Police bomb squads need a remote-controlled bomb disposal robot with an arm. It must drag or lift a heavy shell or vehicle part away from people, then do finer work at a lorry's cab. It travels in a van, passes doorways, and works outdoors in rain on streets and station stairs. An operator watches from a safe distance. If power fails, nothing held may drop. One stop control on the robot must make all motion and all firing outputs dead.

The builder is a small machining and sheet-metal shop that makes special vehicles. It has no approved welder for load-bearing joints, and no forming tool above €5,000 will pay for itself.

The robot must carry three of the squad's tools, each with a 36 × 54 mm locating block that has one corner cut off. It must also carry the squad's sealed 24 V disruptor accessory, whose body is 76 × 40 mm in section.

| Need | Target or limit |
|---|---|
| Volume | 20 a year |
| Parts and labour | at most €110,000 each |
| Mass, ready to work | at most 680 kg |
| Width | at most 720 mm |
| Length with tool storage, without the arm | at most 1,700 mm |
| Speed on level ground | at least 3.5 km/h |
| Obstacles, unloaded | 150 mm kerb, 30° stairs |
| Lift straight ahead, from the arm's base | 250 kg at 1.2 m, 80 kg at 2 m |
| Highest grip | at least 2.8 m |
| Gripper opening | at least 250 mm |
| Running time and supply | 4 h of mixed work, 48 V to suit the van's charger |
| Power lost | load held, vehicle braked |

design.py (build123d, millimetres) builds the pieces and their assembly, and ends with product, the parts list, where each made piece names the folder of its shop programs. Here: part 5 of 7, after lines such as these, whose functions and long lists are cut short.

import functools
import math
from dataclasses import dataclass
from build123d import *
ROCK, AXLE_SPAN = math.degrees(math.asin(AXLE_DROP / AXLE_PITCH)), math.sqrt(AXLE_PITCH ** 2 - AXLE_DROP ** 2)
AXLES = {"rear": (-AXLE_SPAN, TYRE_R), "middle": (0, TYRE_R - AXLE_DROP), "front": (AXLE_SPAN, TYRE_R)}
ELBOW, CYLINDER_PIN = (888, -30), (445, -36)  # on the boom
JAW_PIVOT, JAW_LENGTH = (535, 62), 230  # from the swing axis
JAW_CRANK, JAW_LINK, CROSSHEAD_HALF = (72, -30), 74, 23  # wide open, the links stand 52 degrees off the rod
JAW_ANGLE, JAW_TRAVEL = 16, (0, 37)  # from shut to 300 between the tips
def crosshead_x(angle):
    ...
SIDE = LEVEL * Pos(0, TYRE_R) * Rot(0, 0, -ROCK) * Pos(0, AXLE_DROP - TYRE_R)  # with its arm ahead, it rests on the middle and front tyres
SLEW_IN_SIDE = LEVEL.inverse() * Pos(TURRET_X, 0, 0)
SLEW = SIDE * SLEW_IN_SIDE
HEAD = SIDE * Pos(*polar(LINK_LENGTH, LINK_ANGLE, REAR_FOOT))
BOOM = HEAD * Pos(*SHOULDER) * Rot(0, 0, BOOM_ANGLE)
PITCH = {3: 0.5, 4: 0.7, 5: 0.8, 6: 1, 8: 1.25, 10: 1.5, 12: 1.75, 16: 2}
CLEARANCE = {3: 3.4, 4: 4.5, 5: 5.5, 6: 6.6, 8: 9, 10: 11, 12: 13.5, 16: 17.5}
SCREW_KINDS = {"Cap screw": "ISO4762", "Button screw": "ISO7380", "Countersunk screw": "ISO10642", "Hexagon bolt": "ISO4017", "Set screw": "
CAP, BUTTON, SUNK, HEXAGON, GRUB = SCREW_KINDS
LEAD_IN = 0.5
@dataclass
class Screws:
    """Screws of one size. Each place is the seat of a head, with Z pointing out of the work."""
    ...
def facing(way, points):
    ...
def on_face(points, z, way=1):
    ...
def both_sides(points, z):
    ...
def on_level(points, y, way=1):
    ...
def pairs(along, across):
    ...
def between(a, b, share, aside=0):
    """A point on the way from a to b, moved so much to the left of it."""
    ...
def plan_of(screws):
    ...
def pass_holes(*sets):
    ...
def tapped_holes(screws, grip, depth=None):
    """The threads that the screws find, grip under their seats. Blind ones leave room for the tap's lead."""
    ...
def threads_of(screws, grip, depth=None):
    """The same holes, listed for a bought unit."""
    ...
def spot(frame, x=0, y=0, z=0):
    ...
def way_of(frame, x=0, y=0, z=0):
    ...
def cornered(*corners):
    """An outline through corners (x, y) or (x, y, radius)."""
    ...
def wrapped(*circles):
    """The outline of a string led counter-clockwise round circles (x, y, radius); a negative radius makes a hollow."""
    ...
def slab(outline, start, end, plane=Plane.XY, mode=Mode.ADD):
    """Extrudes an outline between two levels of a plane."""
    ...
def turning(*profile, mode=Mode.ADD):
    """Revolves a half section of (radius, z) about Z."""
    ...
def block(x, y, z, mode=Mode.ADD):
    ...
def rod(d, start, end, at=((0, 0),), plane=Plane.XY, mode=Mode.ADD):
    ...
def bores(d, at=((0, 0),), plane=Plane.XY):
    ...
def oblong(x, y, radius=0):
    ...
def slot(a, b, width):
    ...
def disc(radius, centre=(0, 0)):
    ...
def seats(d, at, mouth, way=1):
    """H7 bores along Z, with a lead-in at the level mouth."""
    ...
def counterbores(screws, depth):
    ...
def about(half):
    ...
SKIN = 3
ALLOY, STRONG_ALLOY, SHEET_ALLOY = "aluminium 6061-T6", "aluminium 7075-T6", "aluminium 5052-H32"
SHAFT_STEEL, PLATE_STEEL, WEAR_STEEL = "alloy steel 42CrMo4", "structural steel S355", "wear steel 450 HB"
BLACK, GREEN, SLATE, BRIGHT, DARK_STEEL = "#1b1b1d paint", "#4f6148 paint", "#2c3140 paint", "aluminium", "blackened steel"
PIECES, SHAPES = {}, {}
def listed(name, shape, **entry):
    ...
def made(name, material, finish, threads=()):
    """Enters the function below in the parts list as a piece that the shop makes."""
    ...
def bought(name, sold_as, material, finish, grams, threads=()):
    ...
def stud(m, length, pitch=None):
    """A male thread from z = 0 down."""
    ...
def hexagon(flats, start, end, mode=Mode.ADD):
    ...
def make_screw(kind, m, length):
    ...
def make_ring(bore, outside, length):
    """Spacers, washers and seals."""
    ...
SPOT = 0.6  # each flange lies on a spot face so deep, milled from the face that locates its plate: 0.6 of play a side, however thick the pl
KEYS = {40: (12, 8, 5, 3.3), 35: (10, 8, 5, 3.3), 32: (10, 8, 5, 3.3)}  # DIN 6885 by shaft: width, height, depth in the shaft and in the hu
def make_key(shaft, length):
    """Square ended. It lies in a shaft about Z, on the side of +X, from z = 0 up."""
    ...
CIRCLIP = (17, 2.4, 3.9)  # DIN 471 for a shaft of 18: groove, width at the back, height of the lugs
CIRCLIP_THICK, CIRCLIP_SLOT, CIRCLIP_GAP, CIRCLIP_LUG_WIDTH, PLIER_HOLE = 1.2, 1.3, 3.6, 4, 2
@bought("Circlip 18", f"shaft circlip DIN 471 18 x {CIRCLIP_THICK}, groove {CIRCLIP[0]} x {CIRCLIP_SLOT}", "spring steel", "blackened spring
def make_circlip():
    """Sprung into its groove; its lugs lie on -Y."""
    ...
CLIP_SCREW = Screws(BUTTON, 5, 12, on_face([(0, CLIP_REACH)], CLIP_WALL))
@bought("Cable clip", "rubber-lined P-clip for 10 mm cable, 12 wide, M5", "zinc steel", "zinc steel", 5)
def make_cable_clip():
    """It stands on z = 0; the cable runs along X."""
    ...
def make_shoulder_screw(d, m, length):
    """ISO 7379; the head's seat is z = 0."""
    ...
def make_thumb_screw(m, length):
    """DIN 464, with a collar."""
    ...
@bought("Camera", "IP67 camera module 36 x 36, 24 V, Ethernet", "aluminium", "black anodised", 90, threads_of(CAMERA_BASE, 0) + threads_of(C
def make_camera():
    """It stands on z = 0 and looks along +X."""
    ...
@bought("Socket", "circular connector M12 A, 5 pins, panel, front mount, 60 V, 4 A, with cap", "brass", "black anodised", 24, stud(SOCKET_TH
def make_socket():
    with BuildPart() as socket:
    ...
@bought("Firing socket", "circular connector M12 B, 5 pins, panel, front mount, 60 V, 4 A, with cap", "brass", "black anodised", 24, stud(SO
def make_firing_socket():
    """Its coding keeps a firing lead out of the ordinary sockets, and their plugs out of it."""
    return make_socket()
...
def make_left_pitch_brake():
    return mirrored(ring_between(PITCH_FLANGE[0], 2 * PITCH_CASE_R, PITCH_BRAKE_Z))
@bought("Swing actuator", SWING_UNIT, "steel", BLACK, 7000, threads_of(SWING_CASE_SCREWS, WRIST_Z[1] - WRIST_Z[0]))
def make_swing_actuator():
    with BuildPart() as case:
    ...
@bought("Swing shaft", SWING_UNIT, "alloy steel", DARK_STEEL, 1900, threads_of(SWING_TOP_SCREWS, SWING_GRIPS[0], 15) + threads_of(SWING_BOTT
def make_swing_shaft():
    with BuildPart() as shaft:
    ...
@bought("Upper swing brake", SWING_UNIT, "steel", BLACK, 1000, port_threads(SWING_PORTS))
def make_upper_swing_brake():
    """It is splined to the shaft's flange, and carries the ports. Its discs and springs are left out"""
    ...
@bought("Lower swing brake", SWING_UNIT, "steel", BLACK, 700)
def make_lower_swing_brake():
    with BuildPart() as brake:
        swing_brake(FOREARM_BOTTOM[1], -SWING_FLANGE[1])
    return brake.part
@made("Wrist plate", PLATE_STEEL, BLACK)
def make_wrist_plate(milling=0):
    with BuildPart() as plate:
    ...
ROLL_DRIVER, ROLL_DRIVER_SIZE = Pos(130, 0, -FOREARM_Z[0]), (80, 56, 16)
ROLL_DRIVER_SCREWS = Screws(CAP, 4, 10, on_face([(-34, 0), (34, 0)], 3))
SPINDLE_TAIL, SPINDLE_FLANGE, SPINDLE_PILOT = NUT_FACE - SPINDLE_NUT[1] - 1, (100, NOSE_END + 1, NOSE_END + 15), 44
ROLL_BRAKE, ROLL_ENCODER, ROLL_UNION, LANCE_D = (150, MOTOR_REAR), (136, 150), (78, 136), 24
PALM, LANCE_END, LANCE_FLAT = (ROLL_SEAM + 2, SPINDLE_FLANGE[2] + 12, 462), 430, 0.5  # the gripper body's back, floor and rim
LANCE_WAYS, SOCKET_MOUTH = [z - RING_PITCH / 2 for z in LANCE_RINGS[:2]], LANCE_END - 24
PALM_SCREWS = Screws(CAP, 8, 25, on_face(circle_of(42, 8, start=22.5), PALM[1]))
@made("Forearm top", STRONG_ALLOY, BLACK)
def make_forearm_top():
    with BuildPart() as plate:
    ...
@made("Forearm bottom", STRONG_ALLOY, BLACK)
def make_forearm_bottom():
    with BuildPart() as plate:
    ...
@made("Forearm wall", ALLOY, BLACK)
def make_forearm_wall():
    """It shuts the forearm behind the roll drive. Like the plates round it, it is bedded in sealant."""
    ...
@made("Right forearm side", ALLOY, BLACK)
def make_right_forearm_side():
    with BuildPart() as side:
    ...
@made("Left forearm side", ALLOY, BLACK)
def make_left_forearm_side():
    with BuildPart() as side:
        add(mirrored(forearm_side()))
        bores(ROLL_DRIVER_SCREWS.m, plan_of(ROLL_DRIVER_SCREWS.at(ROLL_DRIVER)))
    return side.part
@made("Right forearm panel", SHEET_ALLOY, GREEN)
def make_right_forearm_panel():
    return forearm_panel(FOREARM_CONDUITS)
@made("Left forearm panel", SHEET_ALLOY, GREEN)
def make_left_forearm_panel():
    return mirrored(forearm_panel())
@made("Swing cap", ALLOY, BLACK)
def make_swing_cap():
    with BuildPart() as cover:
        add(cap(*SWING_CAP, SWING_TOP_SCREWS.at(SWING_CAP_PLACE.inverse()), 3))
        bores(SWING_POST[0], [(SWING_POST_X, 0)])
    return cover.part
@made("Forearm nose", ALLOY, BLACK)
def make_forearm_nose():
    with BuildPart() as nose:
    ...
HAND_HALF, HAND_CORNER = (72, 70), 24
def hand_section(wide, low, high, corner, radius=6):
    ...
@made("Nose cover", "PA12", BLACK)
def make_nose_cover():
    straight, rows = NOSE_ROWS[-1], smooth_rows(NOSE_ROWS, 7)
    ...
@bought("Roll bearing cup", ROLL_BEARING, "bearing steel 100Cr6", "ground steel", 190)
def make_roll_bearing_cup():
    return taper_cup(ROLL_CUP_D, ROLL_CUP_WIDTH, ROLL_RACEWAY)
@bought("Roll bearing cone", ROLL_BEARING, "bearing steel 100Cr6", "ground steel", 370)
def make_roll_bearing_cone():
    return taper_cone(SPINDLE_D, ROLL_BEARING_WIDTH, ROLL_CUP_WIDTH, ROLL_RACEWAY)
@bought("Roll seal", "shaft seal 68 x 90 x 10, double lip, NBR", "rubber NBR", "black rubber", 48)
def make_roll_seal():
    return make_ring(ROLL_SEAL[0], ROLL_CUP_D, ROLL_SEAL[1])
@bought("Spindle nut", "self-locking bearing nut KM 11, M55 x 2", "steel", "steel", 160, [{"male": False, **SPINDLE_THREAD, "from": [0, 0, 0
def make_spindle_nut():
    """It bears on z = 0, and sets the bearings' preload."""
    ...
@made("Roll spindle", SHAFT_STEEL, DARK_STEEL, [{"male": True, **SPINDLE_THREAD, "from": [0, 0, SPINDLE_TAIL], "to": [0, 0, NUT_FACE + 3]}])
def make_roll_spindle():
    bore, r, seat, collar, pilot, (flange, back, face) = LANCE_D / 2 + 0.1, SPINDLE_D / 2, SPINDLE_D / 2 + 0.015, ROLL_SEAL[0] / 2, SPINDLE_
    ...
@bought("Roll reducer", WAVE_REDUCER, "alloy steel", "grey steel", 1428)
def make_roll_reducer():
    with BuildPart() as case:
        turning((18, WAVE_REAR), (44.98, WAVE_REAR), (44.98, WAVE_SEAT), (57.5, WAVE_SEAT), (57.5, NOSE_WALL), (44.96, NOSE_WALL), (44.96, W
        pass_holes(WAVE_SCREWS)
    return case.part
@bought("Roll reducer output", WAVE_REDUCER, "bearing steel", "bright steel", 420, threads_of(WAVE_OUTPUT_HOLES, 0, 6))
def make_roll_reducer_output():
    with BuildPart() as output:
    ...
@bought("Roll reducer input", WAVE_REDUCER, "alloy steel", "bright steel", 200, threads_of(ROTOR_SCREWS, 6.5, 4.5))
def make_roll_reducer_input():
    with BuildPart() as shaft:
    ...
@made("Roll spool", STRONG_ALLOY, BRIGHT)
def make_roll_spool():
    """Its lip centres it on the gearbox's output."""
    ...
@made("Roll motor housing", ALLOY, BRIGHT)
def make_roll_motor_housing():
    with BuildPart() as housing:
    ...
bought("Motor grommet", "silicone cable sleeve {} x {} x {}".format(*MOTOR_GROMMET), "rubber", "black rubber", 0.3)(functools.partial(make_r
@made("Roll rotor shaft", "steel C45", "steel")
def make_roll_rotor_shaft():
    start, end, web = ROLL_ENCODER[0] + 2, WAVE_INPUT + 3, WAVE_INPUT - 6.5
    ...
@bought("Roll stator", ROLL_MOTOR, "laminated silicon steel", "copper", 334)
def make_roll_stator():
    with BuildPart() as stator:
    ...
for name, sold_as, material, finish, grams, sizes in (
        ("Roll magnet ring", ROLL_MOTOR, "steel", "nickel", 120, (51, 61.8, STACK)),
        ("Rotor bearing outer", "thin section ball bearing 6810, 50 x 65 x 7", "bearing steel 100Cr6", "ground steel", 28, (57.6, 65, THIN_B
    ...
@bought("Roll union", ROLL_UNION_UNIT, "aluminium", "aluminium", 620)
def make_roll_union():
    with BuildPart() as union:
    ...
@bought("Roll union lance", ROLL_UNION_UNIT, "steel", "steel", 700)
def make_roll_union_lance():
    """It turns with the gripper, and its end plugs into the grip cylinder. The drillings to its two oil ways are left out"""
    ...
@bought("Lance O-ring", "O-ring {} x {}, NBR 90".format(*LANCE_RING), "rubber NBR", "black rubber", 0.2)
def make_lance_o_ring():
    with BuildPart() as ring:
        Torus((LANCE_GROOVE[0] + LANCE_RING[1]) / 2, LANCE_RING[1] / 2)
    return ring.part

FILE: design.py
@bought("Roll driver", "potted brushless servo drive 48 V 15 A, 30 A peak, IP67, CAN, brake output", "aluminium", "#27508f paint", 110)
def make_roll_driver():
    long, wide, high = ROLL_DRIVER_SIZE
    with BuildPart() as driver:
        slab(oblong(about(long / 2), about(wide / 2), 3), 0, 3)
        block(about(long / 2 - 12), about(wide / 2 - 2), (0, high))
        pass_holes(ROLL_DRIVER_SCREWS)
    return driver.part


# ---------------------------------------------------------------- Gripper: body, yoke and cylinder lie about Z; the rest is a plan view

HAND_ROOM, YOKE = (56, 52), (PALM[2], 483, 503)  # the yoke's rim, the back of its wall, and its face
# Fingers, plates, links and carriers are ground to thickness, so that the pins' circlips reach their grooves.
# Each link carries 24 kN shut and 38 kN wide open (45 at the relief pressure): 420 MPa of bending in a pin that is hardened through, and 125 MPa on its bush
FINGER_THICK, JAW_PLATE, CARRIER_Z, LINK_THICK, JAW_PIN = 24.2, 9.4, (22, 36.4), 24, 18
JAW_FACE, RUNNING = FINGER_THICK / 2 + JAW_PLATE, 0.05
LINK_EYE, PIN_HEAD, PIN_END, CLIP_PLAY = 16, (2, 3), 3.5, 0.15  # the links' radius; how far a pin's head stands out, and its height; its length past the work; from the work to its groove
JAW_BUSH, JAW_BUSHES = JAW_PIN + 2, {"Jaw link bush": 20, "Jaw bush": 10}  # their outside, and their lengths
JAW_BUSH_SEAT, JAW_PIN_WAY = JAW_BUSHES["Jaw bush"] + 0.5, JAW_PIN + 0.5  # in a carrier the bush is pressed to a shoulder, which the pin's head and circlip lie on outside
YOKE_SCREWS = Screws(CAP, 8, 50, on_face(pairs((-22, 22), 61), YOKE[2] - 9))
GRIP_SCREWS = Screws(CAP, 8, 25, on_face(pairs((-31, 31), 31), YOKE[2] - 9))
CARRIER_SCREWS = Screws(CAP, 8, 35, on_face(pairs((-48, 48), sum(CARRIER_Z) / 2), YOKE[1], -1))
JAW_SCREWS = Screws(BUTTON, 8, 20, both_sides([(102, -13), (130, -25)], JAW_FACE))
ROLL_IN_PLAN = Location(Plane.YZ)
CROSSHEAD, CROSSHEAD_X = (-29, -LINK_EYE - 0.5, LINK_EYE), crosshead_x(JAW_ANGLE)  # its back, the floor of its fork, and its front
GRIP_TRAVEL = [crosshead_x(angle) - CROSSHEAD_X for angle in JAW_TRAVEL]
GUIDE_HALF, GUIDE_DEPTH = CROSSHEAD_HALF + LINK_EYE, 6  # the crosshead runs in a channel of each carrier, which takes the side load off the rod
GRIP_UNIT, GRIP_BORE, GRIP_ROD, GRIP_PISTON, GRIP_LENGTH = "compact hydraulic cylinder 63/25 x 33, 180 bar, with load-holding valve and a socket 24 x 24 for two oil ways", 63, 25, 12, 57
GRIP_GLAND, GRIP_THREAD, GRIP_SPARE = (40, 12), (16, 12), 1  # the fingers meet so far before the piston bottoms
GRIP_FLOOR = YOKE[1] - GRIP_LENGTH + 8
HAND_POINTS = Screws(CAP, 4, 6, on_level([(x, z) for x in (-39, 39) for z in (438, 454)] + [(0, 454)], HAND_HALF[1]))  # tapped holes for a sensor's foot
EYE_X, EYE_HALF_WIDTH, EYE_Z, EYE_WALL, EYE_FACE = (508, 572), 36, (-CARRIER_Z[1] - SKIN - 30, -CARRIER_Z[1] - SKIN), 3, 9  # the gripper's camera box
# Its face carries a window, bonded on all over, and an O-ring that the box's widened mouth squeezes by 17%
EYE_MOUTH, EYE_STEP, EYE_PLAY, EYE_RING, EYE_GROOVE, WINDOW_THICK = EYE_X[1] - 11, 1.2, 0.05, (52, 1.5), 2.2, 2
EYE_MIDDLE, EYE_REAR, EYE_WAY = sum(EYE_Z) / 2, 12, (EYE_Z[1] - 7, 5.5)  # its rear wall, and the level and size of its cable's hole
EYE_FOOT_SCREWS = Screws(SUNK, 3, 10, on_face(pairs([EYE_X[0] + 5], 24), -CARRIER_Z[1]))
THUMB_SCREWS = Screws(CAP, 4, 10, on_face(pairs((531, 548), 46), EYE_Z[1], -1))
EYE_SIDE_SCREWS = Screws(BUTTON, 3, 8, [facing((0, side, 0), [(EYE_MOUTH + (EYE_GROOVE + EYE_FACE) / 2, side * EYE_HALF_WIDTH, EYE_MIDDLE)])[0] for side in (1, -1)])
EYE_PORT, EYE_PORTS = 10, [facing((0, side, 0), [(x, side * EYE_HALF_WIDTH, EYE_MIDDLE)])[0] for side, x in ((1, 546), (-1, 530))]  # a plug and a breather
EYE_BACK = Pos(EYE_MOUTH, 0, EYE_MIDDLE) * ROLL_IN_PLAN  # the back of its face plate
LENS, LENS_D, LEDS, EMITTER = (0, 3), 12, pairs((-20, 20), 4), (0, -7.5)
LAMP_BOARD, LAMP_BOARD_HOLES = (62, 21), [(-12.5, 0), (12.5, 0)]
LAMP_BOARD_SCREWS = Screws(CAP, 3, 10, on_face(LAMP_BOARD_HOLES, -BOARD_SPACER - BOARD_THICK, -1))


def hand_outline():
    return hand_section(HAND_HALF[0], -HAND_HALF[1], HAND_HALF[1], HAND_CORNER)


def hand_room():
    return oblong(about(HAND_ROOM[0]), about(HAND_ROOM[1]), 10)


@made("Gripper body", ALLOY, BLACK)
def make_gripper_body():
    with BuildPart() as body:
        slab(hand_outline(), PALM[0], PALM[2])
        rod(SPINDLE_FLANGE[0] + 2, PALM[0], SPINDLE_FLANGE[2], mode=Mode.SUBTRACT)
        slab(hand_room(), PALM[1], PALM[2], mode=Mode.SUBTRACT)
        seats(SPINDLE_PILOT, [(0, 0)], SPINDLE_FLANGE[2], -1)
        tapped_holes(HAND_POINTS, 0)
        pass_holes(PALM_SCREWS)
        tapped_holes(YOKE_SCREWS, YOKE[2] - 9 - PALM[2])
    return body.part


@made("Gripper yoke", STRONG_ALLOY, BLACK)
def make_gripper_yoke():
    with BuildPart() as yoke:
        slab(hand_outline(), YOKE[0], YOKE[2])
        slab(hand_room(), YOKE[0], YOKE[1], mode=Mode.SUBTRACT)
        bores(GRIP_GLAND[0])
        bores(EYE_WAY[1], [(0, EYE_WAY[0])])
        pass_holes(YOKE_SCREWS, GRIP_SCREWS, CARRIER_SCREWS)
        counterbores(YOKE_SCREWS, 9)
        counterbores(GRIP_SCREWS, 9)
    return yoke.part


@bought("Grip cylinder", GRIP_UNIT, "steel", "steel", 2200, threads_of(GRIP_SCREWS, YOKE[2] - 9 - YOKE[1]))
def make_grip_cylinder():
    back, socket = YOKE[1] - GRIP_LENGTH, LANCE_D / 2 + 0.02
    with BuildPart() as barrel:
        slab(oblong(about(40), about(40), 5), back, YOKE[1])
        rod(44, SOCKET_MOUTH, back)
        rod(GRIP_GLAND[0] - 0.1, YOKE[1], YOKE[1] + GRIP_GLAND[1])
        turning((0, SOCKET_MOUTH), (socket + 0.7, SOCKET_MOUTH), (socket, SOCKET_MOUTH + 2), (socket, LANCE_END + 0.5), (0, LANCE_END + 0.5), mode=Mode.SUBTRACT)
        rod(2, 0, 40, [(0, LANCE_END - 0.6)], Plane.YZ, Mode.SUBTRACT)  # the vent
        rod(GRIP_BORE, GRIP_FLOOR, GRIP_FLOOR + GRIP_SPARE + GRIP_PISTON + GRIP_TRAVEL[1] - GRIP_TRAVEL[0], mode=Mode.SUBTRACT)
        rod(GRIP_ROD + 0.1, GRIP_FLOOR, YOKE[2], mode=Mode.SUBTRACT)
        tapped_holes(GRIP_SCREWS, YOKE[2] - 9 - YOKE[1])
    return barrel.part


@bought("Grip rod", GRIP_UNIT, "steel, hard chromed", "chrome", 580, [{"male": True, "d": GRIP_THREAD[0], "pitch": PITCH[GRIP_THREAD[0]], "from": [0, 0, 0], "to": [0, 0, GRIP_THREAD[1]]}])
def make_grip_rod():
    """Its shoulder is z = 0."""
    tail = GRIP_FLOOR + GRIP_SPARE - crosshead_x(JAW_TRAVEL[0]) - CROSSHEAD[0]
    with BuildPart() as piston_rod:
        rod(GRIP_BORE - 0.1, tail, tail + GRIP_PISTON)
        rod(GRIP_ROD, tail, 0)
        rod(GRIP_THREAD[0], 0, GRIP_THREAD[1])
    return piston_rod.part


@made("Crosshead", SHAFT_STEEL, DARK_STEEL)
def make_crosshead():
    back, floor, front = CROSSHEAD
    with BuildPart() as crosshead:
        block((back, front), about(GUIDE_HALF - RUNNING), about(JAW_FACE))
        slab(oblong(about(GUIDE_HALF - RUNNING), about(CARRIER_Z[0] + GUIDE_DEPTH - 0.2)), back, floor, Plane.YZ)
        block((floor, front), about(GUIDE_HALF), about(LINK_THICK / 2 + 0.2), Mode.SUBTRACT)
        bores(JAW_PIN, pairs([0], CROSSHEAD_HALF))
        rod(GRIP_THREAD[0], back, floor, plane=Plane.YZ, mode=Mode.SUBTRACT)
    return crosshead.part


@made("Jaw link", WEAR_STEEL, DARK_STEEL)
def make_jaw_link(thick=LINK_THICK):
    with BuildPart() as link:
        slab(slot((0, 0), (JAW_LINK, 0), 2 * LINK_EYE), *about(thick / 2))
        bores(JAW_BUSH, [(0, 0), (JAW_LINK, 0)])
    return link.part


for name, length in JAW_BUSHES.items():
    bought(name, f"plain bush ISO 3547 {JAW_PIN} x {JAW_BUSH} x {length}, PTFE lined", "steel", "bronze", length // 2)(functools.partial(make_ring, JAW_PIN + 0.02, JAW_BUSH, length))


def headed_pin(half, grinding):
    """It passes work that lies between -half and half; its head is above, and the groove for its circlip below."""
    r, head, top, end, groove = (JAW_PIN - RUNNING + grinding) / 2, JAW_PIN / 2 + PIN_HEAD[0], half + PIN_HEAD[1], -half - PIN_END, CIRCLIP[0] / 2
    slot_top, bevel = -half - CLIP_PLAY, LEAD_IN + grinding / 2
    with BuildPart() as bar:
        turning((0, end), (r - bevel, end), (r, end + bevel), (r, slot_top - CIRCLIP_SLOT), (groove, slot_top - CIRCLIP_SLOT), (groove, slot_top), (r, slot_top), (r, half), (head, half), (head, top - 1), (head - 1, top), (0, top))
    return bar.part


@made("Jaw pin", "stainless steel 420", "ground steel")
def make_jaw_pin(grinding=0):
    return headed_pin(CARRIER_Z[1], grinding)


@made("Jaw link pin", "stainless steel 420", "ground steel")
def make_jaw_link_pin(grinding=0):
    return headed_pin(JAW_FACE, grinding)


@made("Jaw carrier", PLATE_STEEL, DARK_STEEL)
def make_jaw_carrier(thick=CARRIER_Z[1] - CARRIER_Z[0]):
    x, y = JAW_PIVOT
    half, floor = [(YOKE[2], HAND_HALF[0]), (x - 8, y + 19, 14), (x + 21, y + 19, 16)], GUIDE_DEPTH - (CARRIER_Z[1] - CARRIER_Z[0]) / 2
    with BuildPart() as carrier:  # its channel looks toward -Z
        slab(cornered(*half, *[(a, -b, *r) for a, b, *r in half[::-1]]), *about(thick / 2))
        block((YOKE[2], x + 21), about(GUIDE_HALF), (-thick / 2, floor), Mode.SUBTRACT)
        slab(oblong((YOKE[2] + 14, x + 6), about(GUIDE_HALF - 11), 8), *about(thick / 2), mode=Mode.SUBTRACT)
        bores(JAW_PIN_WAY, pairs([x], y))
        rod(JAW_BUSH, -thick / 2, JAW_BUSH_SEAT - (CARRIER_Z[1] - CARRIER_Z[0]) / 2, pairs([x], y), mode=Mode.SUBTRACT)
        bores(THUMB_SCREWS.m, plan_of(THUMB_SCREWS))
        tapped_holes(CARRIER_SCREWS.at(ROLL_IN_PLAN).right.at(Pos(0, 0, -sum(CARRIER_Z) / 2)), YOKE[2] - YOKE[1])
    return carrier.part


@made("Jaw plate", WEAR_STEEL, DARK_STEEL)
def make_jaw_plate(thick=JAW_PLATE):
    with BuildPart() as plate:
        slab(wrapped((0, 0, 20), (20, -52, -32), (*JAW_CRANK, LINK_EYE + 1), (125, -244, -200), (190, -45, 8), (72, -2, 16)), *about(thick / 2))
        for ends in (((27, 3), (46, 1)), ((146, -29.5), (162, -35))):
            slab(slot(*ends, 8), *about(thick / 2), mode=Mode.SUBTRACT)
        bores(JAW_PIN, [(0, 0), JAW_CRANK])
        bores(CLEARANCE[JAW_SCREWS.m], plan_of(JAW_SCREWS.right))
    return plate.part


FINGER_BACK, FLUTE, FLUTE_PITCH, FLUTE_SPAN = ((78, 17), (JAW_LENGTH, -53)), (4, 1.5), 6.5, (0.1, 0.52)  # three flutes run along its back: their ball and depth


def flute_ends():
    """The ball's centre at both ends of each flute."""
    return [[(*between(*FINGER_BACK, share, FLUTE[0] / 2 - FLUTE[1]), k * FLUTE_PITCH) for share in FLUTE_SPAN] for k in (-1, 0, 1)]


@made("Finger", WEAR_STEEL, DARK_STEEL)
def make_finger(thick=FINGER_THICK, fluted=True):
    """A flat tip pinches wires, fine teeth bite, and a long hollow behind them cradles pipes and shells."""
    bite, tip, tooth, depth = -JAW_PIVOT[1], 10, 5, 1.5
    teeth = [(JAW_LENGTH - tip - k * tooth / 2, bite + depth * (k % 2)) for k in range(16, -1, -1)]
    with BuildPart() as finger:
        slab(cornered((-19, -17, 16), (24, -17, 20), (60, -11, 12), (91, -11, 19), (91, -45, 3), (103, -58, 2), (120, -46, 10), (162, -46, 10), *teeth, (JAW_LENGTH, bite), (*FINGER_BACK[1], 3), (*FINGER_BACK[0], 60), (-19, 19, 18)),
             *about(thick / 2))
        for start, end in flute_ends() if fluted else ():
            along, r = Vector(end) - Vector(start), FLUTE[0] / 2
            half = slot((0, 0), (along.length, 0), 2 * r) & oblong((-2 * r, along.length + 2 * r), (-2 * r, 0))
            revolve(Plane(start, x_dir=along, z_dir=(0, 0, -1)) * half, Axis(start, along), mode=Mode.SUBTRACT)
        bores(JAW_PIN)
        bores(JAW_SCREWS.m, plan_of(JAW_SCREWS.right))
    return finger.part


def eye_room(play=0):
    return oblong(about(EYE_HALF_WIDTH - EYE_WALL - play), about((EYE_Z[1] - EYE_Z[0]) / 2 - EYE_WALL - play), 6.5 - play)


@made("Camera box", ALLOY, BLACK)
def make_camera_box():
    with BuildPart() as box:
        slab(oblong(about(EYE_HALF_WIDTH), EYE_Z, 3), *EYE_X, Plane.YZ)
        slab(Pos(0, EYE_MIDDLE) * eye_room(), EYE_X[0] + EYE_REAR, EYE_X[1], Plane.YZ, Mode.SUBTRACT)
        slab(Pos(0, EYE_MIDDLE) * eye_room(-EYE_STEP), EYE_MOUTH, EYE_X[1], Plane.YZ, Mode.SUBTRACT)
        bores(EYE_WAY[1], [(0, EYE_WAY[0])], Plane.YZ)
        pass_holes(EYE_SIDE_SCREWS)
        tapped_holes(EYE_FOOT_SCREWS, SKIN)
        tapped_holes(Screws(CAP, EYE_PORT, EYE_WALL, EYE_PORTS), 0, EYE_WALL + 1)
    return box.part


@bought("Camera plug", "blanking plug M10 x 1 with O-ring, flat head 20 x 1.8", "PA6", "black plastic", 1, stud(EYE_PORT, 4, 1))
def make_camera_plug():
    with BuildPart() as plug:
        turning((0, -4), (EYE_PORT / 2, -4), (EYE_PORT / 2, 0), (10, 0), (10, 0.6), (7, 1.8), (0, 1.8))
        hexagon(5, -1.5, 1.8, Mode.SUBTRACT)
    return plug.part


@bought("Camera breather", "flat membrane breather M10 x 1, IP67", "PA6", "black plastic", 1, stud(EYE_PORT, 4, 1))
def make_camera_breather():
    with BuildPart() as breather:
        rod(EYE_PORT, -4, 0)
        hexagon(14, 0, 1.8)
        rod(8, 1.2, 1.8, mode=Mode.SUBTRACT)
    return breather.part


@bought("Cable sleeve", "silicone cable sleeve 4 x 6 x 12", "rubber", "black rubber", 0.2)
def make_cable_sleeve():
    return make_ring(4, 6, EYE_REAR)


@made("Camera foot", SHEET_ALLOY, BLACK)
def make_camera_foot():
    half = [(EYE_X[0], EYE_HALF_WIDTH), (523, EYE_HALF_WIDTH, 3), (523, 50.5, 3), (556, 50.5, 3), (556, EYE_HALF_WIDTH, 3), (EYE_X[1], EYE_HALF_WIDTH)]
    with BuildPart() as foot:
        slab(cornered(*half, *[(x, -y, *r) for x, y, *r in half[::-1]]), EYE_Z[1], -CARRIER_Z[1])
        pass_holes(EYE_FOOT_SCREWS, THUMB_SCREWS)
    return foot.part


@made("Camera face", ALLOY, BLACK)
def make_camera_face():
    with BuildPart() as face:
        slab(eye_room(EYE_PLAY), 0, EYE_GROOVE)
        slab(eye_room(EYE_PLAY - EYE_STEP), EYE_GROOVE, EYE_FACE)
        bores(LENS_D, [LENS])
        bores(5.5, LEDS)
        slab(slot((EMITTER[0] - 5, EMITTER[1]), (EMITTER[0] + 5, EMITTER[1]), 4.6), 0, EYE_FACE, mode=Mode.SUBTRACT)
        bores(3, LAMP_BOARD_HOLES)
        tapped_holes(EYE_SIDE_SCREWS.at(EYE_BACK.inverse()), EYE_WALL - EYE_STEP + EYE_PLAY)
    return face.part


@bought("Camera O-ring", "O-ring {} x {}, NBR".format(*EYE_RING), "rubber NBR", "black rubber", 0.4)
def make_camera_o_ring():
    """Stretched round the face's spigot."""
    r = EYE_RING[1] / 2
    path = eye_room(EYE_PLAY - r).outer_wire()
    with BuildPart() as ring:
        sweep(Plane(path @ 0, z_dir=path % 0) * disc(r), path)
    return ring.part


@made("Camera window", "PC", "clear")
def make_camera_window():
    with BuildPart() as window:
        slab(eye_room(0.3 - EYE_STEP), 0, WINDOW_THICK)
    return window.part


@made("Lamp board", "FR4", "green")
def make_lamp_board():
    with BuildPart() as board:
        slab(oblong(about(LAMP_BOARD[0] / 2), about(LAMP_BOARD[1] / 2), 5) - oblong(about(LENS_D / 2 + 0.5), (LENS[1] - LENS_D / 2 - 0.5, 20)), 0, BOARD_THICK)
        bores(3.2, LAMP_BOARD_HOLES)
    return board.part


@bought("Gripper camera", "board camera 16 x 16, 24 V, Ethernet, with a PWM output and M12 x 0.5 lens barrel", "ABS", "black plastic", 14, [{"male": True, "d": LENS_D, "pitch": 0.5, "from": [0, 0, 0], "to": [0, 0, 8]}])
def make_gripper_camera():
    with BuildPart() as camera:
        rod(LENS_D, -14, 8)
        rod(8, 7, 8, mode=Mode.SUBTRACT)
        rod(16, -28, -14)
    return camera.part


# ---------------------------------------------------------------- Assembly

PLACES, BODIES, JOINS, JOINTS, STOPS, LOOPS, COUPLES, DRIVES = {}, {"hull": []}, [], [], [], [], [], []
HERE, RIGHT, LEFT, ABOVE, BELOW, AHEAD, BEHIND = Location(), (0, 0, 1), (0, 0, -1), (0, 1, 0), (0, -1, 0), (1, 0, 0), (-1, 0, 0)
TURN_OVER = Rot(180, 0, 0)
SIDES = {"right": 1, "left": -1}

def standard(name, sold_as, shape, *sizes, finish="steel"):
    return name if name in PIECES else listed(name, functools.partial(shape, *sizes), bought=sold_as, finish=finish)


def key(shaft, length):
    size = f"{KEYS[shaft][0]}x{KEYS[shaft][1]}x{length}"
    bought(f"Key {size}", f"parallel key DIN 6885 B {size}", "steel C45", "steel", round(KEYS[shaft][0] * KEYS[shaft][1] * length * 0.0075))(functools.partial(make_key, shaft, length))
    return f"Key {size}"


def threaded_rod(m, length):
    return standard(f"Threaded rod M{m}", f"ROD M{m}x{length}", make_threaded_rod, m, length)


def dowel(d, length):
    return standard(f"Dowel pin {d}x{length}", f"ISO2338 {d}x{length}", make_dowel, d, length)


def make_dowel(d, length):
    with BuildPart() as bar:
        turning((0, 0), (d / 2 - 0.5, 0), (d / 2, 1), (d / 2, length - 1), (d / 2 - 0.5, length), (0, length))
    return bar.part


bought("Hook screw", f"shoulder screw ISO 7379 {HOOK_D} x {HOOK_LENGTH}, M8", "steel", "steel", 16,
       [{"male": True, "d": 8, "pitch": PITCH[8], "from": [0, 0, -HOOK_LENGTH], "to": [0, 0, -HOOK_LENGTH - 12.8]}])(functools.partial(make_shoulder_screw, HOOK_D, 8, HOOK_LENGTH))
UNION_SHOULDER = BRIDGE_Z[1] + UNION_BUSH[2] - UNION_TOP
bought("Union screw", f"shoulder screw ISO 7379 {UNION_BUSH[0]} x {UNION_SHOULDER}, M6", "steel", "steel", 12,
       [{"male": True, "d": 6, "pitch": PITCH[6], "from": [0, 0, -UNION_SHOULDER], "to": [0, 0, -UNION_SHOULDER - 9.6]}])(functools.partial(make_shoulder_screw, UNION_BUSH[0], 6, UNION_SHOULDER))
bought("Thumb screw", "knurled thumb screw DIN 464 M4x10", "steel", "steel", 8, stud(4, THUMB_SCREWS.length))(functools.partial(make_thumb_screw, 4, THUMB_SCREWS.length))
bought("Hood washer", "rubber washer 6.4 x 18 x 3", "rubber", "black rubber", 1)(functools.partial(make_ring, 6.4, 18, HOOD_WASHER))


def join(kind, *pairs_of_copies):
    JOINS.extend([a, b, kind] for a, b in pairs_of_copies)


class Bench:
    """A group that is built in one place, with the order of work. Places and ways are given in its frame."""

    def __init__(self, name, body, frame):
        self.name, self.body, self.frame, self.steps = name, body, frame, []

    def copy(self, name, place=HERE, body=None):
        PLACES.setdefault(name, []).append(self.frame * place)
        BODIES.setdefault(body or self.body, []).append(f"{name}-{len(PLACES[name])}")
        return f"{name}-{len(PLACES[name])}"

    def step(self, copies, way=None, travel=400, path=None, **words):
        if path:
            words["path"] = [[round(v * math.hypot(*move), 3) for v in way_of(self.frame, *move)] for move in path]
        elif way and self.steps:
            words.update({"from": way_of(self.frame, *way), "travel": travel})
        self.steps.append({"put": list(copies), **words})
        return copies

    def put(self, name, *places, way=None, body=None, **words):
        """Each copy comes along the Z of its place, unless a way is given."""
        places = places or [HERE]
        copies, ways = [self.copy(name, place, body) for place in places], [way or tuple(way_of(place, 0, 0, 1)) for place in places]
        for each in dict.fromkeys(ways):
            self.step([copy for copy, its in zip(copies, ways) if its == each], None if "in_place" in words else each, **words)
        return copies

    def unit(self, way, *parts, **words):
        """The parts of one bought unit, each as (name, place, body)."""
        return self.step([self.copy(*part) for part in parts], way, **words)

    def screw(self, *sets, body=None):
        copies = []
        for screws in sets:
            size = f"M{screws.m}x{screws.length}"
            name = standard(f"{screws.kind} {size}", f"{SCREW_KINDS[screws.kind]} {size}", make_screw, screws.kind, screws.m, screws.length, finish=DARK_STEEL if screws.kind in (HEXAGON, GRUB) else "steel")
            copies += self.put(name, *screws.places, body=body, travel=screws.length + 30)
        return copies

    def end_bolt(self, bolt, axle, body):
        """It turns both ways with its axle, so it is set with high-strength thread locker."""
        join("glue", (self.screw(bolt, body=body)[0], next(copy for copy in BODIES[body] if copy.startswith(f"{axle.title()} axle"))))

    def take(self, group, way=None, travel=800, path=None):
        self.steps.append({"group": group.name, "steps": group.steps})
        first = len(self.steps) == 1
        self.step([f"@{group.name}"], None if first else way, travel, path)

    def caps(self, places, body=None):
        self.put("Pin cap", *places, body=body, travel=40)
        self.screw(PIN_CAP_SCREWS.at(*places), body=body)

    def bushes(self, name, places, holders):
        join("press", *zip(self.put(name, *places, travel=25), holders))

    def dowels(self, size, places, holders, body=None):
        """Each is pressed half into its holder."""
        pins = self.put(dowel(*size), *[place * Pos(0, 0, -size[1] / 2) for place in places], body=body, travel=40)
        join("press", *zip(pins, holders * len(pins)))

    def keys(self, shaft, seats_of_keys, frame, body):
        """A key on each side of a shaft, each as (start, length)."""
        for (start, length), turn in zip(seats_of_keys, (0, 180)):
            place = frame * Rot(0, 0, turn)
            self.put(key(shaft, length), place * Pos(0, 0, start), way=tuple(way_of(place, 1)), body=body, travel=80)

    def potted(self, name, place):
        self.put(name, place, travel=60)
        self.screw(JUNCTION_SCREWS.at(place))

    def clipped_pin(self, name, half, place, body=None):
        bar, = self.put(name, place, body=body, travel=100)
        clip, = self.put("Circlip 18", place * Pos(0, 0, -half - CLIP_PLAY - CIRCLIP_THICK) * Rot(0, 0, 180), way=tuple(way_of(place, 0, 0, -1)), body=body, travel=20)
        join("snap", (clip, bar))

    def rod_pin(self, lug, lock):
        self.put("Rod pin", Pos(*lug))
        self.screw(lock.at(HERE, Pos(0, 0, -sum(LUG_Z))))

    def camera(self, place, screws):
        self.put("Camera", place, way=tuple(way_of(screws.places[0], 0, 0, -1)), travel=80)
        self.screw(screws)

    def board(self, place, elbows=()):
        self.put("Board spacer", *[place * Pos(*p) for p in DRIVER_HOLES], travel=40)
        self.put("Valve driver board", place * Pos(0, 0, BOARD_SPACER), travel=60)
        self.screw(DRIVER_SCREWS.at(place))
        self.put("Driver gasket", place, travel=60)
        self.put("Driver box", place, travel=60)
        self.screw(DRIVER_BOX_SCREWS.at(place))
        self.put("Elbow gland" if elbows else "Cable gland", *(elbows or [place * gland for gland in DRIVER_GLANDS]), travel=40)

    def manifold(self, place, fittings):
        block = Bench(f"{self.name} valves", self.body, self.frame * place)
        block.put("Manifold")
        block.put("Gallery plug", *[end * Pos(0, 0, PLUG_PROUD) for end in GALLERY_ENDS], travel=40)
        block.put("Valve", *VALVES, travel=80)
        self.take(block, tuple(way_of(place, 0, 1)), 200)
        self.screw(MANIFOLD_SCREWS.at(place))
        for name, port in sorted(sum(fittings.values(), []), key=lambda fitting: (fitting[0] in ELBOWS, fitting[0] == "Tall hose elbow")):
            self.put(name, port, travel=40)

    def ram(self, name, way):
        ram, own = RAMS[name], name.lower()
        group = Bench(f"{own} cylinder", f"{own} barrel", ram.place)
        barrel, piston_rod = group.unit(None, (f"{name} barrel",), (f"{name} rod", Pos(ram.length, 0), f"{own} rod"))
        base = "Fork bush" if ram.fork else "Eye bush" if ram.base_pin == PIN else "Large eye bush"
        ends = both_sides([(0, 0)], LUG_Z[1] - EYE_BUSHES[base][1] - 0.5) if ram.fork else [Pos(0, 0, -EYE_BUSHES[base][1] / 2)]
        bushes = group.put(base, *ends, travel=60)
        eye, = group.put("Eye bush", Pos(ram.length, 0, -EYE_BUSHES["Eye bush"][1] / 2), body=f"{own} rod", travel=60)
        join("press", (eye, piston_rod), *[(bush, barrel) for bush in bushes])
        self.take(group, way, 550)
        return barrel, piston_rod


def hinge(name, on, moves, frame, at=(0, 0), axis=(0, 0, 1), travel=None, pose=0):
    JOINTS.append({"name": name, "type": "hinge", "on": on, "moves": moves, "at": spot(frame, *at), "axis": way_of(frame, *axis), **({"range": [end - pose for end in travel]} if travel else {})})


def slide(name, on, moves, frame, travel, *stops):
    """stops: the two copies that meet at each end."""
    JOINTS.append({"name": name, "type": "slide", "on": on, "moves": moves, "at": spot(frame), "axis": way_of(frame, 1), "range": [round(end, 3) for end in travel]})
    STOPS.extend({"joint": name, "at": round(end, 3), "between": list(copies)} for end, copies in zip(travel, stops))


def loop(bodies, frame, at):
    LOOPS.append({"between": bodies, "at": spot(frame, *at), "axis": way_of(frame, 0, 0, 1)})


def drive(joint, by, rated, peak, speed, brake=True):
    DRIVES.append({"joint": joint, "by": list(by), "rated": rated, "peak": peak, "speed": speed, "brake": brake})


def ram_joints(name, on, works_on, copies):
    ram, own = RAMS[name], name.lower()
    hinge(f"{own} barrel", on, f"{own} barrel", ram.frame, ram.base)
    slide(f"{own} rod", f"{own} barrel", f"{own} rod", ram.place, (ram.closed - ram.length, ram.closed + ram.stroke - ram.length), copies, copies)
    loop([f"{own} rod", works_on], ram.frame, ram.eye)


def motor_parts(name, place, rotor):
    return [(f"{name} motor", place), (f"{name} rotor", place, rotor), (f"{name} brake", place), (f"{name} encoder", place)]


def wheel_frame(axle, side):
    """The keyways point up on the middle axles and down on the others, which times the sprockets to the chains."""
    return axle_frame(AXLES[axle], side) * Rot(0, 0, 90 if axle == "middle" else -90)


def guide_places(side):
    return [Rot(0, 90 - 90 * side, 0) * place for place in GUIDE_PLACES]


def hull_side(hand, side):
    bench, inward, sprockets = Bench(f"{hand} side", "hull", SIDE), (0, 0, -side), {}
    bench.put(f"{hand.title()} hull side")
    guides = guide_places(side)
    for k, place in enumerate(guides, 1):
        jack = Bench(f"{hand} jack {k}", "hull", SIDE * place)
        jack.put("Jack block")
        jack.screw(JACK_SCREW)
        bench.take(jack, (0, 0, side), 100)
    bench.screw(JACK_FOOT_SCREWS.at(*guides))
    for axle, centre in AXLES.items():
        wheel, unit = f"{hand} {axle} wheel", Bench(f"{hand} {axle} axle", "hull", SIDE * axle_frame(centre, side))
        turned = unit.frame.inverse() * SIDE * wheel_frame(axle, side)
        housing, = unit.put("Axle housing")
        outer, inner = Pos(0, 0, OUTER_BEARING), Pos(0, 0, INNER_BEARING) * TURN_OVER
        rings = [unit.unit(RIGHT, ("Axle bearing cup", outer), ("Axle bearing cone", outer, wheel), travel=80)]
        seal, = unit.put("Axle seal", Pos(0, 0, SEAL_SEAT[1]), travel=40)
        shaft, = unit.put(f"{axle.title()} axle", turned, body=wheel)
        unit.put("Bearing spacer", Pos(0, 0, INNER_BEARING), way=LEFT, body=wheel, travel=200)
        rings.append(unit.unit(LEFT, ("Axle bearing cup", inner), ("Axle bearing cone", inner, wheel), travel=200))
        join("press", (seal, housing), *[(cup, housing) for cup, _ in rings], *[(cone, shaft) for _, cone in rings])
        if axle == "rear":
            unit.put("Sprocket spacer", Pos(0, 0, FRONT_SPROCKET), way=LEFT, body=wheel)
        unit.keys(AXLE_END_D, (AXLE_KEYS[axle], SECOND_KEYS[axle]), turned, wheel)
        unit.keys(AXLE_D, [WHEEL_KEY], turned, wheel)
        bench.take(unit, (0, 0, side), 400)
        hinge(wheel, "hull", wheel, SIDE, centre, LEFT)
    bench.screw(HOUSING_SCREWS.at(*[axle_frame(centre, side) for centre in AXLES.values()]))
    for level, driver, follower, turn in ((FRONT_SPROCKET, "middle", "front", 0), (REAR_SPROCKET, "middle", "rear", 180)):
        for axle in (driver, follower):
            sprockets[axle], = bench.put("Sprocket", wheel_frame(axle, side) * Pos(0, 0, level), way=inward, body=f"{hand} {axle} wheel", travel=200)
        chain, = bench.put("Chain", Pos(*AXLES["middle"], side * (level + CHAIN_MIDDLE)) * Rot(0, turn, 0) * Rot(0, 0, ROCK), in_place="wound")
        COUPLES.append({"follows": f"{hand} {follower} wheel", "drive": f"{hand} {driver} wheel", "between": [sprockets[follower], sprockets[driver]], "belt": chain})
    rear, wheel = axle_frame(AXLES["rear"], side), f"{hand} rear wheel"
    _, output, motor, rotor, *_ = bench.unit(inward, ("Travel reducer", rear), ("Travel reducer output", wheel_frame("rear", side), wheel), *motor_parts("Travel", rear * TRAVEL_MOTOR_PLACE, f"{hand} rotor"))
    hinge(f"{hand} rotor", "hull", f"{hand} rotor", SIDE * rear * TRAVEL_MOTOR_PLACE)
    COUPLES.append({"follows": f"{hand} rotor", "drive": wheel, "ratio": TRAVEL_RATIO, "between": [rotor, output], "unit": True})
    drive(f"{hand} middle wheel", (motor, rotor), 250, 450, 312)  # the wheel that is always on the ground
    for axle, centre in AXLES.items():
        bench.put("Sprocket washer", axle_frame(centre, side) * Pos(0, 0, AXLE_INNER_ENDS[axle]) * TURN_OVER, body=f"{hand} {axle} wheel", travel=80)
        bench.end_bolt(sprocket_bolt(axle).at(axle_frame(centre, side)), axle, f"{hand} {axle} wheel")
    return bench


def running_gear(bench, hand, side):
    outside, tyres = Rot(0, 90 - 90 * side, 0), []
    pulleys = [bench.put("Track pulley", wheel_frame(axle, side), body=f"{hand} {axle} wheel", travel=200)[0] for axle in AXLES]
    track, = bench.put("Track", outside * Pos(*AXLES["rear"]), travel=200)
    COUPLES.extend({"follows": f"{hand} {axle} wheel", "drive": f"{hand} middle wheel", "between": [pulley, pulleys[1]], "belt": track} for axle, pulley in zip(("rear", "front"), pulleys[::2]))
    guides = guide_places(side)
    for k, place in enumerate(guides, 1):
        group = Bench(f"{hand} track shoe {k}", "hull", SIDE * place)
        (shoe,), (pad,) = group.put("Track shoe"), group.put(dowel(*JACK_PAD), *on_level([(0, JACK_Z)], SHOE_TOP - JACK_PAD[1]), travel=60)
        join("press", (pad, shoe))
        bench.take(group, (0, 0, side), 200)
    bench.put("Guide plate", *guides, travel=200)
    bench.screw(JACK_FACE_SCREWS.at(*guides), GUIDE_BOLTS.at(*guides))
    for axle, pulley in zip(AXLES, pulleys):
        body, place = f"{hand} {axle} wheel", wheel_frame(axle, side)
        wheel = Bench(f"{body} with tyre", body, SIDE * place)
        (rim,), (tyre,) = wheel.put("Rim"), wheel.put("Tyre", way=LEFT, travel=100)
        join("press", (tyre, rim))
        if axle != "rear":  # the rear tyres come down only when the arm is folded back or turned aside
            tyres.append([body, tyre])
        dowels = bench.put(dowel(*DRIVE_PIN), *[place * seat for seat in on_face(DRIVE_PINS, RIM_WEB[0] - DRIVE_PIN[1] / 2)], body=body, travel=40)
        join("press", *[(copy, pulley) for copy in dowels])
        bench.take(wheel, (0, 0, side), 200)
        bench.put("Wheel washer", place * Pos(0, 0, RIM_WEB[1]), body=body, travel=60)
        bench.end_bolt(WHEEL_BOLT.at(place), axle, body)
    return tyres


def turret_deck():
    up, down, mesh = RIGHT, LEFT, Pos(PINION_X, 0) * Rot(0, 0, 180 / PINION_TEETH)
    bench, bridge = Bench("turret deck", "hull", SLEW), Bench("bridge", "hull", SLEW)
    (deck,), (needles,) = bench.put("Turret deck"), bench.put("Needle bearing", Pos(PINION_X, 0, HULL_TOP), way=down, travel=40)
    join("press", (needles, deck))
    bench.unit(up, ("Slewing ring outer", Pos(0, 0, RING_BOTTOM)), ("Slewing ring inner", Pos(0, 0, RING_BOTTOM), "turret"))
    bench.screw(OUTER_RING_SCREWS)
    shaft = bench.put("Turret shaft", body="turret")
    bench.dowels(WHEEL_DOWEL, on_face(WHEEL_DOWELS, GEAR_Z[1], -1), shaft, "turret")
    wheel, = bench.put("Turret wheel", way=down, body="turret")
    bench.screw(WHEEL_SCREWS, body="turret")
    plate = bridge.put("Turret bridge")
    bridge.bushes("Union bush", on_face(UNION_MOUNTS, BRIDGE_Z[1]), plate * len(UNION_MOUNTS))
    bridge.put("Cable clip", *BRIDGE_CLIPS, travel=40)
    bridge.screw(CLIP_SCREW.at(*BRIDGE_CLIPS))
    _, output, motor, rotor, *_ = bridge.unit(down, ("Turret reducer", Pos(PINION_X, 0)), ("Turret reducer output", mesh, "pinion"), *motor_parts("Turret", TURRET_MOTOR_PLACE, "turret rotor"))
    bridge.screw(GEARHEAD_SCREWS)
    bridge.keys(PINION_BORE, (PINION_KEY, PINION_KEY), mesh, "pinion")
    pinion, = bridge.put("Turret pinion", mesh, body="pinion")
    bridge.put("Pinion journal", mesh, body="pinion", travel=60)
    bridge.screw(PINION_SCREW.at(mesh), body="pinion")
    bridge.unit(down, ("Turret union",), ("Turret union stem", HERE, "turret"))
    bridge.put("Union screw", *on_face(UNION_MOUNTS, UNION_TOP + UNION_SHOULDER), travel=60)
    bench.put("Bridge post", *on_face(BRIDGE_POSTS, BRIDGE_Z[1]), way=down)
    bench.take(bridge, down)
    bench.screw(BRIDGE_SCREWS)
    bench.put("Hose fitting", *STEM_PORTS, body="turret", travel=40)
    hinge("turret", "hull", "turret", SLEW * Pos(0, 0, RING_TOP), travel=about(180))
    hinge("pinion", "hull", "pinion", SLEW * mesh * Pos(0, 0, GEAR_Z[0]))
    hinge("turret rotor", "hull", "turret rotor", SLEW * Pos(PINION_X, 0, GEARHEAD_END))
    COUPLES.append({"follows": "pinion", "drive": "turret", "ratio": -WHEEL_TEETH / PINION_TEETH, "between": [pinion, wheel]})
    COUPLES.append({"follows": "turret rotor", "drive": "pinion", "ratio": TURRET_RATIO, "between": [rotor, output], "unit": True})
    drive("turret", (motor, rotor), 1000, 1700, 15)  # the motor's 1.3 N m, less a quarter for losses; the peak is 425 N m at the gearbox
    return bench


def turret_base():
    bench = Bench("turret base", "turret", SIDE)
    (base,), (bush,) = bench.put("Turret base", SLEW_IN_SIDE), bench.put("Cable bush", SLEW_IN_SIDE * Pos(0, 0, BASE_TOP), travel=30)
    join("press", (bush, base))
    bench.dowels(FOOT_DOWEL, [SLEW_IN_SIDE * place for place in on_face(CHEEK_DOWELS + LUG_DOWELS, BASE_TOP)], [base])
    bench.put("Cylinder lug", HERE, Pos(0, 0, -sum(LUG_Z)), way=ABOVE)
    for hand in SIDES:
        bench.put(f"{hand.title()} turret cheek", way=ABOVE)
    bench.screw(CHEEK_SCREWS.at(SLEW_IN_SIDE), LUG_SCREWS.at(SLEW_IN_SIDE))
    return bench


def hatch():
    bench = Bench("hatch", "hull", SIDE)
    bench.put("Hatch")
    bench.put("Second arm cap", SECOND_ARM)
    bench.screw(SECOND_ARM_SCREWS.at(SECOND_ARM))
    bench.camera(FRONT_CAMERA, FRONT_CAMERA_SCREWS)
    bench.put("Vent", HATCH_VENT, travel=60)
    bench.screw(vent_screws(DECK_THICK).at(HATCH_VENT))
    bench.put("Short hood mount", *on_level(HATCH_MOUNTS, HATCH_TOP), travel=60)
    return bench


def rear_box():
    bench, lid, front, back = (Bench(name, "hull", SIDE) for name in ("rear box", "rear box lid", "rear box front", "rear box back"))
    bench.put("Rear deck")
    for name, (middle, size, *_) in MODULES.items():
        bench.put(name, module_place(middle))
        bench.screw(module_screws(size).at(module_place(middle)))
    bench.put("Rear box side", HERE, Pos(0, 0, -BOX_IN - BOX_OUT), way=ABOVE)
    bench.put("Rear box panel", Pos(0, 0, BOX_OUT), way=RIGHT, travel=40)
    bench.put("Rear box panel", Pos(0, 0, -BOX_OUT - BOX_PANEL), way=LEFT, travel=40)
    bench.screw(BOX_FOOT_SCREWS, BOX_PANEL_SCREWS)
    back.put("Rear box back")
    back.camera(REAR_CAMERA, REAR_CAMERA_SCREWS)
    back.put("Charge socket", CHARGE_SOCKET, travel=60)
    back.put("Vent", BOX_VENT, travel=60)
    back.put("Arming switch", ARMING_SWITCH, travel=80)
    back.put("Switch nut", ARMING_SWITCH * Pos(0, 0, -SKIN) * TURN_OVER, travel=60)
    back.screw(CHARGE_SCREWS.at(CHARGE_SOCKET), vent_screws(SKIN).at(BOX_VENT))
    front.put("Rear box front")
    front.put("Isolator", ISOLATOR)
    front.screw(ISOLATOR_SCREWS.at(ISOLATOR))
    lid.put("Rear box lid")
    lid.put("Cable gland", *on_level(LID_GLANDS, LID_TOP), travel=40)
    lid.put("Antenna base", ANTENNA)
    lid.unit(ABOVE, ("Stop button box", STOP_BUTTON), ("Stop button", STOP_BUTTON * Pos(0, 0, STOP_BOX[1])))
    lid.screw(ANTENNA_SCREWS.at(ANTENNA), STOP_SCREWS.at(STOP_BUTTON))
    lid.put("Antenna", ANTENNA * Pos(0, 0, ANTENNA_BASE_HEIGHT), travel=60)
    for group, way, screws in ((back, BEHIND, BOX_BACK_SCREWS), (front, ABOVE, BOX_FRONT_SCREWS), (lid, ABOVE, LID_SCREWS)):
        bench.take(group, way)
        bench.screw(screws)
    return bench


def rack():
    bench = Bench("rack", "hull", SIDE)
    back, = bench.put("Rack back")
    sides = bench.put("Rack side", Pos(0, 0, RACK_IN), way=RIGHT) + bench.put("Rack side", Pos(0, 0, -RACK_OUT), way=LEFT)
    top, = bench.put("Rack top", RACK)
    join("weld", *[(side, other) for side in sides for other in (back, top)])  # TIG fillets
    pockets = [RACK * place for place in POCKET_PLACES]
    bench.put("Pocket base", *pockets)
    bench.screw(BASE_SCREWS.at(*pockets))
    for k, place in enumerate(pockets):
        group = Bench(f"pocket {k + 1}", "hull", SIDE * place)
        group.put("Tool pocket")
        group.put("Pocket magnet", *MAGNETS.places, travel=30)
        bench.take(group, tuple(way_of(place, 0, 0, 1)), 200)
    bench.screw(POCKET_SCREWS.at(*pockets))
    handles = [HANDLE * place for place in both_sides([(0, 0)], RACK_OUT)]
    bench.put("Rack handle", *handles, travel=60)
    bench.screw(HANDLE_SCREWS.at(*handles))
    return bench


def link(which, frame, web_screws, guard_screws):
    bench = Bench(f"{which} link", f"{which} link", frame)
    bench.put(f"{which.title()} link web")
    if which == "rear":
        bench.potted("Junction box", LINK_JUNCTION)
        bench.put("Cable clip", *LINK_CLIPS, travel=40)
        bench.screw(CLIP_SCREW.at(*LINK_CLIPS))
    right, left = (Bench(f"{hand} cheek of the {which} link", bench.body, frame) for hand in SIDES)
    cheeks = right.put(f"Right {which} link") + left.put(f"Left {which} link")
    if which == "rear":
        right.manifold(LINK_MANIFOLD, LINK_FITTINGS)
        left.board(LINK_DRIVER)
    bench.take(right, RIGHT)
    bench.take(left, LEFT)
    bench.screw(web_screws)
    bench.bushes("Bush", both_sides([(0, 0)], LINK_Z[1] - SPOT), cheeks)
    if which == "rear":
        for hand, side in SIDES.items():
            bench.put(f"{hand.title()} rear guard", way=(0, 0, side))
        bench.screw(LINK_POINTS)
    else:
        bench.put("Front guard", HERE, TURN_OVER)
        bench.put("Work lamp", *WORK_LAMPS)
        bench.screw(WORK_LAMP_SCREWS.at(*WORK_LAMPS))
    bench.screw(guard_screws)
    return bench


def head():
    bench = Bench("head", "head", HEAD)
    bench.put("Head plate")
    for hand, side in SIDES.items():
        half = Bench(f"{hand} half of the head", "head", HEAD)
        cheek = half.put(f"{hand.title()} head cheek")
        dowels = half.put(dowel(*HEAD_DOWEL), *on_face(HEAD_DOWELS, side * (LUG_Z[1] + HEAD_DOWEL[1] / 2), -side), travel=40)
        join("press", *zip(dowels, cheek * 2))
        lever = half.put(f"{hand.title()} shoulder lever", way=(0, 0, -side), travel=60)
        half.screw(Screws(SUNK, PAD_SCREWS.m, PAD_SCREWS.length, on_face(plan_of(PAD_SCREWS), side * LUG_Z[0], -side)))
        half.bushes("Bush", on_face(HEAD_PINS, side * (LUG_Z[0] + SPOT), -side) + on_face(HEAD_PINS, side * (HEAD_Z[1] - SPOT), side), lever * 2 + cheek * 2)
        half.dowels(PLATE_DOWEL, on_level([(x, z) for x, z in PLATE_DOWELS if side * z > 0], HEAD_LEVEL), cheek)
        bench.take(half, BELOW)
    bench.screw(HEAD_SCREWS)
    bench.put("Head cowl", way=(-1, 1, 0))
    bench.screw(COWL_SCREWS)
    return bench

def mast():
    bench, dome = Bench("mast", "head", HEAD), Bench("dome", "head", HEAD)
    bench.put("Mast plate")
    pan = bench.unit(ABOVE, ("Pan actuator", PAN), ("Pan output", PAN, "camera drum"))
    bench.screw(PAN_SCREWS.at(PAN))
    bench.put("Post", *on_level([POST], MAST_TOP))
    bench.put(threaded_rod(10, POST_ROD), *on_level([POST], (HEAD_TOP + MAST_TOP + POST_ROD) / 2), way=BELOW, travel=80)
    bench.put("Post sleeve", *on_level([POST], HEAD_TOP, -1), travel=80)
    dome.put("Dome plate")
    dome.put("Dome camera", DOME_PLACE, way=BELOW)
    dome.screw(DOME_SCREWS.at(DOME_PLACE))
    hinge("camera pan", "head", "camera drum", HEAD * PAN, travel=about(180))
    drive("camera pan", pan, 3, 6, 60, brake=False)
    return bench, dome


def camera_head(bench):
    bench.put("Camera drum", PAN, body="camera drum")
    tilt = bench.unit(ABOVE, ("Tilt drive", PAN, "camera drum"), ("Zoom camera", PAN * Pos(0, 0, TILT_LEVEL), "zoom camera"))
    bench.screw(DRUM_SCREWS.at(PAN), body="camera drum")
    bench.put("Drum lid", PAN * Pos(0, 0, DRUM_Z[1]), body="camera drum")
    bench.screw(DRUM_LID_SCREWS.at(PAN), body="camera drum")
    hinge("camera tilt", "camera drum", "zoom camera", HEAD, (PAN_X, MAST_TOP + TILT_LEVEL), travel=about(45))
    drive("camera tilt", tilt, 3, 6, 60, brake=False)


def boom():
    bench, left, right = (Bench(name, "boom", BOOM) for name in ("boom", "left boom side", "right boom side"))
    spine = bench.put("Boom spine")
    bench.dowels(SPINE_DOWEL, both_sides(SPINE_DOWELS, BOOM_Z[0]), spine)
    bench.put("Hose comb", *COMBS, way=BELOW, travel=40)
    bench.screw(COMB_SCREWS.at(*COMBS))
    left_side, = left.put("Left boom side")
    left.camera(BOOM_CAMERA, BOOM_CAMERA_SCREWS)
    left.potted("Junction box", BOOM_JUNCTION)
    right_side, = right.put("Right boom side")
    right.potted("Firing module", FIRING_MODULE)
    bench.take(right, RIGHT)
    bench.take(left, LEFT)
    bench.put("Boom cover", way=ABOVE)
    bench.screw(SPINE_SCREWS)
    bench.bushes("Shoulder bush", both_sides([(0, 0)], BOOM_Z[1] - SPOT), (right_side, left_side))
    bench.put("Firing socket", *BOOM_SOCKETS, travel=40)
    rams = {name: bench.ram(name, BELOW) for name in ("Shoulder", "Elbow")}
    bench.put("Boom pin", Pos(*CYLINDER_PIN))
    for hand, side in SIDES.items():
        bench.put(f"{hand.title()} boom panel", way=(0, 0, side), travel=100)
    pins = bench.put("Belly dowel", *on_level(BELLY_DOWELS, BOOM_BOTTOM - BELLY_THICK), way=BELOW, travel=40)
    join("glue", *[(bar, right_side if z > 0 else left_side) for bar, (_, z) in zip(pins, BELLY_DOWELS)])
    bench.put("Boom belly", way=BELOW)
    bench.screw(PANEL_SCREWS, BELLY_SCREWS, BOOM_POINTS)
    return bench, rams


def accessory(bench):
    clamps = [Pos(x, 0) for x in CLAMP_X]
    bench.put("Rail post", *on_face(RAIL_POSTS, BOOM_FACE))
    bench.put("Accessory rail")
    bench.screw(RAIL_SCREWS)
    body, _ = bench.unit(RIGHT, ("Accessory body",), ("Accessory tube",))
    bench.put("Accessory clamp", *clamps)
    bench.screw(CLAMP_SCREWS.at(*clamps))
